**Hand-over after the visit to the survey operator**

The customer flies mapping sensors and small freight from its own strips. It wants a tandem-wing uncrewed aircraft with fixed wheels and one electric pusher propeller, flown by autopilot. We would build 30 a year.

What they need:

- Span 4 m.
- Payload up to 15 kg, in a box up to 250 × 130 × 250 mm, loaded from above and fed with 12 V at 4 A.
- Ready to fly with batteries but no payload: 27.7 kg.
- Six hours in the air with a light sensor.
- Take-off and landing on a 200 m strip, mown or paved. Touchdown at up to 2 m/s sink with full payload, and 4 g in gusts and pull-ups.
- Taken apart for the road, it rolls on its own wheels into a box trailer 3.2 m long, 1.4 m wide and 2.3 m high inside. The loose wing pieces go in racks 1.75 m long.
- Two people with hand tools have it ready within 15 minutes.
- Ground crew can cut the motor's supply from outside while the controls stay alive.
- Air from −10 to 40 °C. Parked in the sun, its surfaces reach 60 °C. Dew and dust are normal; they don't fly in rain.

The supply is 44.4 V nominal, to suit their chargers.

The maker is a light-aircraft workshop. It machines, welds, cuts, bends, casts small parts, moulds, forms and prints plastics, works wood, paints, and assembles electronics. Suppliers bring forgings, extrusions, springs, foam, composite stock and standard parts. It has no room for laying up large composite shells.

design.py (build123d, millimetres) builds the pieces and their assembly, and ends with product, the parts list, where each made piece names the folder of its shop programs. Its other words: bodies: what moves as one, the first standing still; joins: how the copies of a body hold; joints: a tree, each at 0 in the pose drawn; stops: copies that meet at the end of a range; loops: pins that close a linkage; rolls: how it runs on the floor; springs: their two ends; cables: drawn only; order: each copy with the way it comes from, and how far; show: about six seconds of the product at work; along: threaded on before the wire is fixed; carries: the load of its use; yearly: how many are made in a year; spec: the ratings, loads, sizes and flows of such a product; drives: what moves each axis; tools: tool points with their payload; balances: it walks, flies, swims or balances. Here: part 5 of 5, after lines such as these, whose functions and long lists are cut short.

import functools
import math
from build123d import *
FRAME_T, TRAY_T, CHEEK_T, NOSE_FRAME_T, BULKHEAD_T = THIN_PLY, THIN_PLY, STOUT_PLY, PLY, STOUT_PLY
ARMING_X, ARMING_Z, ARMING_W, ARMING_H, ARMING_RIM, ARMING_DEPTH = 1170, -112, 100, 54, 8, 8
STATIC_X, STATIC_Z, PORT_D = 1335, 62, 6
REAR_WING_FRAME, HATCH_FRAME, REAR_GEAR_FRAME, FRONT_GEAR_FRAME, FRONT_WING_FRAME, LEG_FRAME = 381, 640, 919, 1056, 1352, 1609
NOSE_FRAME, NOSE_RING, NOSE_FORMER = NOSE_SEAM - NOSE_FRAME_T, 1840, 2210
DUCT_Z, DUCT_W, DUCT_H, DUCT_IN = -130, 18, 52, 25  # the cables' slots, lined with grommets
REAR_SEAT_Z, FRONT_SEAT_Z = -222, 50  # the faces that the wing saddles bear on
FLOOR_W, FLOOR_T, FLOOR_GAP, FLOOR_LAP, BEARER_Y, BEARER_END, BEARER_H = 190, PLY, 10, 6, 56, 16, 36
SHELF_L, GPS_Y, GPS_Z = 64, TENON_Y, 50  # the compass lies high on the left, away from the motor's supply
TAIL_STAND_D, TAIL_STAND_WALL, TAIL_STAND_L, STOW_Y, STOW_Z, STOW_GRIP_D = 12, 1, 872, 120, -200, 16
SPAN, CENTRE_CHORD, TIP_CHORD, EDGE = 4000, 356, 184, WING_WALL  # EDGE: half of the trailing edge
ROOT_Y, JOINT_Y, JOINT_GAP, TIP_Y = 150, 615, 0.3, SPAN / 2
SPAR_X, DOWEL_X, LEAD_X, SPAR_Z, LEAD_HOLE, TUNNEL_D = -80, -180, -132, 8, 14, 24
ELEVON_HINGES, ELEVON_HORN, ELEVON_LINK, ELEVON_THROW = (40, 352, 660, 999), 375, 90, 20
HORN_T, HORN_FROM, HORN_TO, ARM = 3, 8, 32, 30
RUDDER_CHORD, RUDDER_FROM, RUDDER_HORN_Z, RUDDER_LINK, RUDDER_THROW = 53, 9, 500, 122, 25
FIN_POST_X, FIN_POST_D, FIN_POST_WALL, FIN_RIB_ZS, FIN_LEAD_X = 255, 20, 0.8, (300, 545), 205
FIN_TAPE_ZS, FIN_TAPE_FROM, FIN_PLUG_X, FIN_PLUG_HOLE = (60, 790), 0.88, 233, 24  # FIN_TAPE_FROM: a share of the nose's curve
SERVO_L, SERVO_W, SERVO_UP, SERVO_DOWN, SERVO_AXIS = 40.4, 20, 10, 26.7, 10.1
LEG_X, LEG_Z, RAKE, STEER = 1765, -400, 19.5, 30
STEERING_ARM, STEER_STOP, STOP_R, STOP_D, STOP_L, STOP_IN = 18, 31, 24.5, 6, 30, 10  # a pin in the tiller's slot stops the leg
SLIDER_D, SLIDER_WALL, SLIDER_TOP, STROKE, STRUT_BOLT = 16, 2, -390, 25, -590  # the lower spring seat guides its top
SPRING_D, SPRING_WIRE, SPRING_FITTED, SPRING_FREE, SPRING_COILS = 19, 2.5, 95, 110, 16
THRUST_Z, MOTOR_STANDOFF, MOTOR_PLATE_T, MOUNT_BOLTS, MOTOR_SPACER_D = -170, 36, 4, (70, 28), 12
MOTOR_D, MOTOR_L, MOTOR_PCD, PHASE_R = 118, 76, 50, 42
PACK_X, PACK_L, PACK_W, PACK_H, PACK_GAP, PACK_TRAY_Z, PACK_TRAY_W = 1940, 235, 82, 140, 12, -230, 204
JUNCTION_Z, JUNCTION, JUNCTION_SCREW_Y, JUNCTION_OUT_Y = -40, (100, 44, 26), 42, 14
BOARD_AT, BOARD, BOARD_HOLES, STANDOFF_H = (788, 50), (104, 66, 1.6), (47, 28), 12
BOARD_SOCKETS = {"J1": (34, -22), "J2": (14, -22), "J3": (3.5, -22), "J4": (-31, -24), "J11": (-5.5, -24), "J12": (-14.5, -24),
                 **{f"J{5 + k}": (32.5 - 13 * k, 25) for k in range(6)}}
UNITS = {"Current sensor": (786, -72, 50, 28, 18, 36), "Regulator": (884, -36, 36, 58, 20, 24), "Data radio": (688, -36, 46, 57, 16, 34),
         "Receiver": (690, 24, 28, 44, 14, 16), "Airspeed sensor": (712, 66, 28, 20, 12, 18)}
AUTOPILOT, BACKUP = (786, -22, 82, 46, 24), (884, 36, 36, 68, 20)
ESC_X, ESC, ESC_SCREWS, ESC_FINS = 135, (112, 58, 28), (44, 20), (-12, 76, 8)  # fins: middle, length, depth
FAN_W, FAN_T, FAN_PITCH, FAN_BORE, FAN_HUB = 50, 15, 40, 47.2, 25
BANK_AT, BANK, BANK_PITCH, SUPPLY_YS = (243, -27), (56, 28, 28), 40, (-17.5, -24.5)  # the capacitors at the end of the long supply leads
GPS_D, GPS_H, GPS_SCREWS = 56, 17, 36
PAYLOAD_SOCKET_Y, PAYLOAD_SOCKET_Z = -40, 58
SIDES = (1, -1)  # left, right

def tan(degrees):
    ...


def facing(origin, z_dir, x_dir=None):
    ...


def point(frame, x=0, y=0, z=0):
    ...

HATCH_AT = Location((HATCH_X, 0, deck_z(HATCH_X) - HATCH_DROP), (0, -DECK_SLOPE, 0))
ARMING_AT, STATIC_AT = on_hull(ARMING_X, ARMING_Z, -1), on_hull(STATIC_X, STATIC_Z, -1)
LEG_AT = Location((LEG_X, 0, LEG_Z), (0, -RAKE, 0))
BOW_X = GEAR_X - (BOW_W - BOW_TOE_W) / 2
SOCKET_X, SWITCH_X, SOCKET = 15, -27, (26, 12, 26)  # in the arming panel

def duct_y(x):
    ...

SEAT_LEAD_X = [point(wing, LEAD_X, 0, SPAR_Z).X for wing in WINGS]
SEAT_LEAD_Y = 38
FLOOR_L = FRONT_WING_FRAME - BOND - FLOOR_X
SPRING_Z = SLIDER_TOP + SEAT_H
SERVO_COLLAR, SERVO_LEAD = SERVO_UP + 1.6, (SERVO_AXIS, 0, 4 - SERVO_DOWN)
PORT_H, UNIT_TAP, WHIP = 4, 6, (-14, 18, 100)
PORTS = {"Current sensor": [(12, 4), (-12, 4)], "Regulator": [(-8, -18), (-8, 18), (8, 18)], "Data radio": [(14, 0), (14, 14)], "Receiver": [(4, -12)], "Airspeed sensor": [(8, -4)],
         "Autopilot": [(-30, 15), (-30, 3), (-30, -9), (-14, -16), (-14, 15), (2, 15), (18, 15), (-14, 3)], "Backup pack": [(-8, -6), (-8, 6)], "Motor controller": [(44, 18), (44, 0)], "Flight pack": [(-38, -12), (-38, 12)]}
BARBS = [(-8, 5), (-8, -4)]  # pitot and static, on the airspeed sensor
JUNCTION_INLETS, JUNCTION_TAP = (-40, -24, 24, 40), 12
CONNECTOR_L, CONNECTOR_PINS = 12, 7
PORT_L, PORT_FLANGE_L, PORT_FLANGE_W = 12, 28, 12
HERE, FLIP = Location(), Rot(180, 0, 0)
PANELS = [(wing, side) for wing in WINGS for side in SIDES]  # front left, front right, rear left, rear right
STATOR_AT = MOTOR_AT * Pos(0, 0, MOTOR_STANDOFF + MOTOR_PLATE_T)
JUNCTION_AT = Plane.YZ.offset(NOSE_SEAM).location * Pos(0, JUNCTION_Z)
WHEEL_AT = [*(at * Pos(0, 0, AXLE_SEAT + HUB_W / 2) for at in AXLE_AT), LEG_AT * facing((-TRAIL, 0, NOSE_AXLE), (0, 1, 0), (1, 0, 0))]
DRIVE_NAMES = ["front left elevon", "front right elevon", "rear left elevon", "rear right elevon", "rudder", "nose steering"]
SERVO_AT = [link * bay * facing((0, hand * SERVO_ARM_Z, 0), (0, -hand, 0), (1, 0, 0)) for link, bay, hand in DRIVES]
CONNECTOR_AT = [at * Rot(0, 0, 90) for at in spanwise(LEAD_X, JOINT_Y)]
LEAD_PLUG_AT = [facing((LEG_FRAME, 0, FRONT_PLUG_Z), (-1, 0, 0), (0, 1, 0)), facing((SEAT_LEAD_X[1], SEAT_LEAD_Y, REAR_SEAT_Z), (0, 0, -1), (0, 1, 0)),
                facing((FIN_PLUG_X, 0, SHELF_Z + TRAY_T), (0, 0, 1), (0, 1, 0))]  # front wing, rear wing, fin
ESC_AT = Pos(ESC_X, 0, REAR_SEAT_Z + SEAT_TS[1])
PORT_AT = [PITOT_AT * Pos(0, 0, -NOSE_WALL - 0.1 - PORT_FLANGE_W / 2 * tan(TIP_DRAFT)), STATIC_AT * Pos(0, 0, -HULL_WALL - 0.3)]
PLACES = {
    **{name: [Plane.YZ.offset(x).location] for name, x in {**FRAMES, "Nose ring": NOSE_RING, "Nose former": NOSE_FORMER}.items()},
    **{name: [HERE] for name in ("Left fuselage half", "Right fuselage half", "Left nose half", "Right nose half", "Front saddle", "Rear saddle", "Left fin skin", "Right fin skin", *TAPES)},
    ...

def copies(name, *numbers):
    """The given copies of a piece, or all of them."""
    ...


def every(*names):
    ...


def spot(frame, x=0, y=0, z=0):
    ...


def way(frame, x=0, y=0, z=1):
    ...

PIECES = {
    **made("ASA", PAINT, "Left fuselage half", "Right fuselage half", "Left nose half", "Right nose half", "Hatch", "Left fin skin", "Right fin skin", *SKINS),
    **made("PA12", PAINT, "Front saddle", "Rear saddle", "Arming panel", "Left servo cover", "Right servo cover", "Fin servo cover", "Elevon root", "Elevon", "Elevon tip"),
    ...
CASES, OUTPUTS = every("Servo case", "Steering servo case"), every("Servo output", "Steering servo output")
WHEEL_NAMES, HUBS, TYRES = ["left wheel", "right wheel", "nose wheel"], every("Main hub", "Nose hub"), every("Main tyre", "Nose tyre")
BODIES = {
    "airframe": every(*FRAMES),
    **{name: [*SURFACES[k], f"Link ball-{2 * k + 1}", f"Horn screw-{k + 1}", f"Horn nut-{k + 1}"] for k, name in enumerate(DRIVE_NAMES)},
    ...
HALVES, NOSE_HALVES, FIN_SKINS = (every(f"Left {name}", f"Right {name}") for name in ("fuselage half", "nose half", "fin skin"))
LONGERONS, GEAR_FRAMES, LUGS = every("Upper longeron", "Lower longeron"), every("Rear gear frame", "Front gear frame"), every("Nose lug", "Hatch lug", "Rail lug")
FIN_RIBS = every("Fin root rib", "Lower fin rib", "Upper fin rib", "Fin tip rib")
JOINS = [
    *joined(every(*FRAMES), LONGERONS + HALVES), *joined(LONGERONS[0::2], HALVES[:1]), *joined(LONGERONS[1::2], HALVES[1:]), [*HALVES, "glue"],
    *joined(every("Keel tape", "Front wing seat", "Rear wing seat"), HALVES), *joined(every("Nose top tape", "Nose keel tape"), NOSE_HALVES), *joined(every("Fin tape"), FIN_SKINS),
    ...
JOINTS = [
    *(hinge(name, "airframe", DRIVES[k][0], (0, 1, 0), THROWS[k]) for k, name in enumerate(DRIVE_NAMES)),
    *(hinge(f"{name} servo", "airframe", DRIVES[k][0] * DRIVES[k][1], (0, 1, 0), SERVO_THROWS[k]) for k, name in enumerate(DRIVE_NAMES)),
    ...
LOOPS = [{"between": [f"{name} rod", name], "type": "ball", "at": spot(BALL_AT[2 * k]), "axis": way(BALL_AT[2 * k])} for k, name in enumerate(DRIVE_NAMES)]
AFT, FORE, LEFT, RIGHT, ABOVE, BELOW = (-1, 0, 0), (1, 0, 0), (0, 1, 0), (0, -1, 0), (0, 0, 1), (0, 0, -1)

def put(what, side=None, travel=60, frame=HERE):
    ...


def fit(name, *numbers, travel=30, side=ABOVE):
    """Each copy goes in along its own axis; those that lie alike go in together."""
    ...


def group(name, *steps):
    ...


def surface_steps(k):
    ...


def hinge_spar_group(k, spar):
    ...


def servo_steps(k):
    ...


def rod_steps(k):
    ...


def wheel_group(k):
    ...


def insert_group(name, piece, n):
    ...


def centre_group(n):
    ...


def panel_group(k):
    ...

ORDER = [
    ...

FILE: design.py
    group("avionics", put("Avionics tray-1"), put(every(*UNITS, "Standoff", "Autopilot pad", "Backup pad"), ABOVE), *fit("Unit screw", *range(1, 15)),
          put(every("Autopilot", "Backup pack", "Servo board"), ABOVE), *fit("Board screw")),
    group("fin shelf", put("Fin shelf-1"), put(["Lead socket-3", "Lead plug-3"], ABOVE, 20)), put("@fin shelf", ABOVE),
    *(insert_group(f"lug {n}", lug, n) for n, lug in enumerate(LUGS, 1)),
    *(put(f"@lug {n}", FORE, 20) for n in range(1, 6)), put("@lug 6", AFT, 20), *(put(f"@lug {n}", ABOVE, 20, HATCH_AT) for n in range(7, 11)),
    put("Rail gasket-1", LEFT, 20), put("Rail gasket-2", RIGHT, 20), put("Arch gasket-1", ABOVE, 40),
    group("arming panel", put("Arming panel-1"), *fit("Master switch", travel=45), put(every("Arming socket", "Arming plug"), ABOVE, 55, ARMING_AT)),
    group("right side", put(HALVES[1]), put("@arming panel", ABOVE, 70, ARMING_AT), *fit("Pressure port", 2, side=BELOW)),
    put(HALVES[0], LEFT, 180), put("@right side", RIGHT, 180), put("@avionics", ABOVE, 300), *fit("Tray screw"),
    group("fin", put("Fin post-1"), *(put(rib, ABOVE, 560) for rib in FIN_RIBS[:3]), hinge_spar_group(4, "Rudder post-1"), put("@hinge spar 5", AFT), put(FIN_SKINS[0], LEFT), put([FIN_RIBS[3], "Fin tape-1"], RIGHT),
          group("right fin side", put(FIN_SKINS[1]), put("Fin servo frame-1", LEFT)), put("@right fin side", RIGHT), *surface_steps(4), *servo_steps(4), *rod_steps(4)),
    put("@fin", ABOVE, 270),
    centre_group(0), put("@wing centre 1", ABOVE, 120), centre_group(1), put("@wing centre 2", BELOW, 140), *fit("Wing washer", travel=90), *fit("Wing bolt", travel=120),
    group("bow", put("Main bow-1"), put("Outer bow face-1", ABOVE, 100), put("Inner bow face-1", BELOW, 100), {"put": ["Bow sleeve-1"], "in_place": "threaded"}),
    *fit("Gear spacer", travel=40, side=BELOW), put(copies("Bow clamp", 1, 2), BELOW), put("@bow", BELOW), put(copies("Bow clamp", 3, 4), BELOW), *fit("Gear washer"), *fit("Gear bolt", travel=95),
    *fit("Main axle"), *fit("Axle washer"), *fit("Axle screw"),
    *(step for k in (0, 1) for step in (wheel_group(k), put(f"@{WHEEL_NAMES[k]}", ABOVE, 70, WHEEL_AT[k]))), *fit("Nut spacer"), *fit("Wheel nut", 1, 2),
    put("Strut spring-1", BELOW, 380, LEG_AT), put("Spring seat-2", BELOW, 290, LEG_AT), put("Strut guide-1", BELOW, 80, LEG_AT), put("Strut slider-1", BELOW, 270, LEG_AT),
    *fit("Strut bolt", travel=40), *fit("Strut nut"), *fit("Fork crown", side=BELOW, travel=40), put("Fork plate-1", LEFT), put("Fork plate-2", RIGHT), *fit("Fork bolt", travel=60), *fit("Fork nut"),
    wheel_group(2), put("@nose wheel", BELOW, 200, LEG_AT), put(copies("Fork spacer"), BELOW, 120, LEG_AT), *fit("Nose axle", travel=75), *fit("Wheel nut", 3),
    group("motor", put(every("Motor stator", "Motor bell")), put("Motor plate-1", FORE), *fit("Motor screw")), *fit("Motor spacer"), put("@motor", AFT), *fit("Mount bolt", travel=55),
    *(step for k, (_, side) in enumerate(PANELS) for step in (panel_group(k), put(f"@panel {k + 1}", (0, side, 0), 220))), *fit("Panel lock"),
    put(copies("Flight pack"), ABOVE, 45), {"put": copies("Pack strap"), "in_place": "threaded"},
    group("tail stand", put("Tail stand-1"), *fit("Stand foot")), put("@tail stand", FORE, TAIL_STAND_L),
    group("nose", put(NOSE_HALVES[0]), put(every("Nose top tape", "Nose keel tape"), RIGHT, 40), put(every("Nose ring", "Nose former"), RIGHT, 160), put("Pressure port-1", RIGHT, 20), put(NOSE_HALVES[1], RIGHT, 160)), put("@nose", FORE, 410),
    put("Hatch-1", ABOVE, 60, HATCH_AT), *fit("Skin screw"),
    *fit("Propeller", travel=45), *fit("Propeller washer"), *fit("Propeller bolt", travel=45),
]

BEND = 4  # a cable's bend radius, in diameters


def cable(d, colour, *corners):
    """Straight runs from corner to corner, with a bend at each."""
    at = [Vector(c) for c in corners]
    runs = [b - a for a, b in zip(at, at[1:])]
    room = [run.length / (1.05 if k in (0, len(runs) - 1) else 2.1) for k, run in enumerate(runs)]
    through = [(at[0], runs[0])]
    for k, (u, v) in enumerate(zip(runs, runs[1:])):
        lead = min(max(BEND * d * tan(u.get_angle(v) / 2), 8), room[k], room[k + 1])
        through += [(at[k + 1] - u.normalized() * lead, u), (at[k + 1] + v.normalized() * lead, v)]
    return {"d": d, "finish": f"{colour} rubber", "through": [["airframe", spot(HERE, *p), way(HERE, *u.normalized())] for p, u in [*through, (at[-1], runs[-1])]]}


def duct(side, lane, *frames):
    return [(x + FRAME_T / 2, side * duct_y(x), DUCT_Z + lane) for x in frames]


def rise(frame, height, x=0, y=0, z=0):
    """A lead leaves a socket along z."""
    return [point(frame, x, y, z), point(frame, x, y, z + height)]


UNIT_H = {**{name: unit[4] for name, unit in UNITS.items()}, "Autopilot": AUTOPILOT[4], "Backup pack": BACKUP[4], "Motor controller": ESC[2], "Flight pack": PACK_H}
LEAD_Z, PLUG_H = -112, 9  # where the tray's leads cross; the top of the board's plugs
LEAD_D = 4  # sheathed, with three or more 20 AWG cores


def port(name, k=0, z=LEAD_Z, copy=0, x=0):
    at = point(PLACES[name][copy] * Pos(x, 0), *PORTS[name][k], UNIT_H[name] + PORT_H)
    return [at, Vector(at.X, at.Y, z)]


def header(name, z=LEAD_Z, pin=0):
    at = point(PLACES["Servo board"][0] * Pos(pin, 0), *BOARD_SOCKETS[name], BOARD[2] + PLUG_H)
    return [at, Vector(at.X, at.Y, z)]


def panel_lead(k):
    out = point(SERVO_AT[k], *SERVO_LEAD)
    turn = point(SERVO_AT[k], SERVO_AXIS + 10, 0, SERVO_LEAD[2] - 12)
    return cable(LEAD_D, "orange", *rise(CONNECTOR_AT[k], abs(out.Y) - JOINT_Y - CONNECTOR_L - 30, z=CONNECTOR_L), turn, out)


def plug_lead(n, length, x=0):
    """It leaves the loose half of connector n."""
    return rise(LEAD_PLUG_AT[n], length, x, z=CONNECTOR_L)


def socket_lead(n, length, x=0):
    """It comes to the fixed half of connector n."""
    return rise(LEAD_PLUG_AT[n] * FLIP, length, x, z=CONNECTOR_L)[::-1]


def stub_lead(k):
    wing, side = PANELS[k]
    slack = [(SEAT_LEAD_X[0] - 40, side * 20, FRONT_SEAT_Z + 30)] if k < 2 else []
    return cable(LEAD_D, "orange", *plug_lead(k // 2, 30, 4 * side), *slack, point(wing, LEAD_X, SEAT_LEAD_Y * (side if k < 2 else 1) + 14 * side, SPAR_Z), point(CONNECTOR_AT[k], z=-CONNECTOR_L))


def sensor_lead(end, y):
    return rise(PLACES["Current sensor"][0] * facing((end * UNITS["Current sensor"][2] / 2, y, 9), (end, 0, 0)), 24)


def controller_lead(end, y, length=24):
    return rise(ESC_AT * facing((end * ESC[0] / 2, y, 12), (end, 0, 0)), length)


def bank_lead(end, y):
    return rise(facing((BANK_AT[0] + end * BANK[0] / 2, y, ESC_AT.position.Z + 12), (end, 0, 0)), 30)


def outlet(side):
    return rise(JUNCTION_AT * Pos(side * JUNCTION_OUT_Y, 0, -NOSE_FRAME_T - 2) * FLIP, 60)


def arming_lead(x):
    """It leaves the socket downward, close to the wall."""
    at = point(ARMING_AT, SOCKET_X + x, -SOCKET[1] / 2, 6 - ARMING_DEPTH - SOCKET[2])
    return [at, Vector(at.X, at.Y, DUCT_Z + LIVE_LANE)]


def barb(k):
    at = point(PLACES["Airspeed sensor"][0], *BARBS[k], UNIT_H["Airspeed sensor"] + PORT_H)
    return [Vector(at.X, at.Y, LEAD_Z), at]


AFT_FRAMES, FORE_FRAMES = (HATCH_FRAME, REAR_WING_FRAME), (REAR_GEAR_FRAME, FRONT_GEAR_FRAME, FRONT_WING_FRAME)
POWER_D, PHASE_D = 6.5, 5  # 8 AWG and 10 AWG silicone wire
LIVE_LANE, RETURN_LANE = -11, -18  # the pair lies together, twisted
GPS_LEAD_Z = GPS_Z + TRAY_T + 6

# Rails
#   44.4 V, 95 A peak: two flight packs -> fuse block, 125 A -> arming plug (the ground stop) -> current sensor -> capacitor bank -> motor controller, 150 A, set to 95 A -> three phases -> motor
#     At that limit the propeller gets 12.5 N m and pulls 230 N at rest, 110 N at 24 m/s. The plug cuts motor and regulator; the controls then run on the backup pack
#   7.4 V, 20 A, 25 A peak: regulator, fed from the current sensor's 10 A tap -> servo board J1. The backup pack on J2 joins it through a diode
#     The master switch on J3 closes for OFF, so that an open contact, plug or wire leaves the controls ON
#   5 V, 3 A: servo board J4 -> autopilot -> satellite receiver, pilot's receiver, airspeed sensor, current sensor; 0.8 A in all
#   5 V, 3 A, from a second converter: J11, fused -> data radio, 1 A as it sends; J12 -> the autopilot's second inlet
#   12 V, 5 A: regulator -> payload socket. 12 V, 0.12 A: motor controller -> its fan
# Drives: the autopilot's pulses pass J4 to the fused outlets J5 steering (3.7 A), J6 and J7 front elevons, J8 rudder, J9 and J10 rear elevons (3.2 A stall each). Each servo senses its own angle.
#   Each wing centre and the fin has its own plug in the fuselage, and each panel one at its root.
#   The motor controller takes its throttle from the autopilot, senses the windings and brakes electrically.
# Leads are tied to the longerons and end in keyed plugs; the pitot hose has a slack loop, so that the nose draws off the packs; none of these is drawn
CABLES = [
    *(cable(POWER_D, colour, *port("Flight pack", k, JUNCTION_Z, copy), *rise(JUNCTION_AT, 30, x, 0, JUNCTION[2] + PORT_H)[::-1])
      for (copy, k, colour), x in zip(((1, 0, "red"), (1, 1, "black"), (0, 0, "black"), (0, 1, "red")), JUNCTION_INLETS)),
    cable(POWER_D, "red", *outlet(-1), (1660, -duct_y(LEG_FRAME), DUCT_Z + LIVE_LANE), *duct(-1, LIVE_LANE, LEG_FRAME, FRONT_WING_FRAME), *arming_lead(6.5)[::-1]),
    cable(POWER_D, "red", *arming_lead(-6.5), *duct(-1, LIVE_LANE, *FORE_FRAMES[1::-1]), (890, -110, DUCT_Z + LIVE_LANE), *sensor_lead(1, 4)[::-1]),
    cable(POWER_D, "black", *outlet(1), (1660, -duct_y(LEG_FRAME), DUCT_Z + RETURN_LANE), *duct(-1, RETURN_LANE, LEG_FRAME, *FORE_FRAMES[::-1]), (890, -110, DUCT_Z + RETURN_LANE), *sensor_lead(1, -4)[::-1]),
    *(cable(POWER_D, colour, *sensor_lead(-1, y), (675, -duct_y(HATCH_FRAME), DUCT_Z + lane), *duct(-1, lane, *AFT_FRAMES), (340, -90, DUCT_Z + lane), *bank_lead(1, bank_y)[::-1])
      for colour, y, lane, bank_y in zip(("red", "black"), (4, -4), (LIVE_LANE, RETURN_LANE), SUPPLY_YS)),
    *(cable(POWER_D, colour, bank_lead(-1, y)[0], controller_lead(1, y)[0]) for colour, y in zip(("red", "black"), SUPPLY_YS)),
    cable(2.5, "red", *port("Motor controller", 1, ESC_AT.position.Z + ESC[2] + FAN_T - 2), point(PLACES["Fan"][0], FAN_W / 2, 0, FAN_T - 2)),
    *(cable(PHASE_D, "black", *controller_lead(-1, y, 20), (24, y, THRUST_Z + PHASE_R), point(STATOR_AT, -y, PHASE_R)) for y in (-8, 0, 8)),
    cable(4, "red", *port("Current sensor", 0), *port("Regulator", 0)[::-1]),
    *(cable(3.5, colour, *port("Regulator", 1, z, x=x), *header("J1", z, x)[::-1]) for colour, x, z in (("red", 2.5, LEAD_Z), ("black", -2.5, LEAD_Z + 5))),  # 14 AWG
    *(cable(2.5, colour, *port("Backup pack", k, LEAD_Z + 8), *header("J2", LEAD_Z + 8, x)[::-1]) for k, colour, x in ((0, "red", 2.5), (1, "black", -2.5))),
    cable(4, "red", *port("Regulator", 2, 15), (960, PAYLOAD_SOCKET_Y, 15), *rise(PLACES["Payload socket"][0] * FLIP, 30, z=14)[::-1]),
    cable(LEAD_D, "white", *header("J3", LEAD_Z + 14), (880, -104, DUCT_Z + 19), *duct(-1, 19, *FORE_FRAMES[:2]), point(ARMING_AT, SWITCH_X - 2, 0, -ARMING_DEPTH - 15)),
    cable(LEAD_D, "red", *header("J11", LEAD_Z + 20), *port("Data radio", 1, LEAD_Z + 20)[::-1]),
    cable(LEAD_D, "red", *header("J12", LEAD_Z + 6), *port("Autopilot", 7, LEAD_Z + 6)[::-1]),
    cable(LEAD_D, "grey", *port("Autopilot", 4), *header("J4")[::-1]),
    cable(LEAD_D, "grey", *port("Autopilot", 1), *port("Receiver")[::-1]),
    cable(LEAD_D, "grey", *port("Autopilot", 2), *port("Data radio")[::-1]),
    cable(LEAD_D, "grey", *port("Autopilot", 0), *port("Airspeed sensor")[::-1]),
    cable(LEAD_D, "grey", *port("Autopilot", 3), *port("Current sensor", 1)[::-1]),
    cable(LEAD_D, "grey", *port("Autopilot", 5, -70), (890, 0, 0), (BOW_X, -20, 0), (BOW_X, -20, GPS_LEAD_Z), (BOW_X, GPS_Y - GPS_D / 2, GPS_LEAD_Z)),
    cable(LEAD_D, "orange", *port("Autopilot", 6, -100), (675, duct_y(HATCH_FRAME), DUCT_Z + 18), *duct(1, 18, *AFT_FRAMES), *port("Motor controller", 0, DUCT_Z)[::-1]),
    cable(LEAD_D, "orange", *header("J5"), (880, duct_y(REAR_GEAR_FRAME), DUCT_Z - 12), *duct(1, -12, *FORE_FRAMES, LEG_FRAME), (NOSE_FRAME + 5, 60, -150), point(SERVO_AT[5], SERVO_AXIS + 22, 0, SERVO_LEAD[2]), point(SERVO_AT[5], *SERVO_LEAD)),
    *(cable(LEAD_D, "orange", *header(f"J{6 + k}"), (870, duct_y(REAR_GEAR_FRAME), DUCT_Z + lane), *duct(1, lane, *FORE_FRAMES, LEG_FRAME), (1650, 116, DUCT_Z + lane), *socket_lead(0, 40, 4 * side))
      for k, lane, side in ((0, 0, 1), (1, 8, -1))),
    cable(LEAD_D, "orange", *header("J8"), (700, duct_y(HATCH_FRAME), DUCT_Z + 8), *duct(1, 8, *AFT_FRAMES), (340, 90, DUCT_Z + 8), (FIN_PLUG_X, 40, DUCT_Z + 8), *socket_lead(2, 30)),
    cable(LEAD_D, "orange", *plug_lead(2, 14), (FIN_LEAD_X, 0, -5), (FIN_LEAD_X, 0, point(SERVO_AT[4], *SERVO_LEAD).Z), point(SERVO_AT[4], *SERVO_LEAD)),
    *(cable(LEAD_D, "orange", *header(f"J{7 + k}"), (700, duct_y(HATCH_FRAME), DUCT_Z + lane), *duct(1, lane, *AFT_FRAMES), (340, 90, DUCT_Z + lane), *socket_lead(1, 40, 4 * side))
      for k, lane, side in ((2, -12, 1), (3, 0, -1))),
    *(lead(k) for lead in (stub_lead, panel_lead) for k in range(4)),
    cable(4, "clear", *rise(PORT_AT[0] * FLIP, 200, z=PORT_L), (NOSE_FORMER, 100, DUCT_Z + 18), (NOSE_RING, 116, DUCT_Z + 18), *duct(1, 18, NOSE_FRAME, LEG_FRAME, *FORE_FRAMES[::-1]), (760, 100, DUCT_Z + 24), *barb(0)),
    cable(4, "clear", *rise(PORT_AT[1] * FLIP, 16, z=PORT_L), (STATIC_X, -118, -10), (1280, -118, -78), (1120, -118, -78), (1085, -119, DUCT_Z + 10), *duct(-1, 10, *FORE_FRAMES[1::-1]), (880, -104, DUCT_Z + 10), *barb(1)),
]

# Rated and peak torque, and speed, at the joint. The steering's arms gear its servo down, and its saver sets the peak
SERVO_DRIVE = {"rated": 1.1, "peak": 3.2, "speed": 460}
STEERING_DRIVE = {"rated": round(2 * ARM / STEERING_ARM, 1), "peak": round(4 * ARM / STEERING_ARM, 1), "speed": round(400 * STEERING_ARM / ARM)}


def controls(pitch=0, roll=0, yaw=0):
    angles = [ELEVON_THROW * (end * pitch + side * roll) for end in SIDES for side in SIDES] + [RUDDER_THROW * yaw, STEER * yaw]
    return dict(zip(DRIVE_NAMES, angles))


product = {
    "name": "Tandem-wing UAV, 4 m, electric pusher",
    "yearly": 30,
    "pieces": PIECES,
    "bodies": BODIES,
    "joins": JOINS,
    "joints": JOINTS,
    "loops": LOOPS,
    "stops": [{"joint": "nose strut", "at": at, "between": ["Strut slider-1", "Strut bolt-1"]} for at in (0, STROKE)],
    "springs": [{"copy": "Strut spring-1", "from": ["nose steering", spot(LEG_AT, z=SPRING_Z + SPRING_FITTED)], "to": ["nose strut", spot(LEG_AT, z=SPRING_Z)]}],
    "rolls": {"along": [1, 0, 0], "wheels": [list(wheel) for wheel in zip(WHEEL_NAMES, TYRES)]},
    "drives": [*({"joint": name, "by": [CASES[k], OUTPUTS[k]], **(SERVO_DRIVE if k < 5 else STEERING_DRIVE)} for k, name in enumerate(DRIVE_NAMES)),
               {"joint": "propeller", "by": ["Motor stator-1", "Motor bell-1"], "rated": 9, "peak": 12.5, "speed": 15000}],
    "tools": [{"on": "Payload floor-1", "at": spot(PLACES["Payload floor"][0], FLOOR_L / 2, 0, FLOOR_T), "payload_kg": 15}],
    "carries": [{"on": ["Payload floor-1"], "newtons": 150}],
    "balances": True,  # it flies; on the ground it stands on its three wheels
    "cables": CABLES,
    "order": ORDER,
    "show": [{"move": controls(pitch=1), "seconds": 0.6}, {"move": controls(pitch=-1), "seconds": 0.7}, {"move": controls(roll=1, yaw=1), "seconds": 0.7}, {"move": controls(roll=-1, yaw=-1), "seconds": 0.8},
             {"move": {**controls(), "propeller": 720, "nose strut": STROKE / 2}, "seconds": 1}, {"move": {"propeller": 3600, "nose strut": 0, "roll": 1500}, "seconds": 2.4, "steady": True}],
    "spec": {"grams": 27700, "volts": 44.4, "size": [None, SPAN, None]},
}
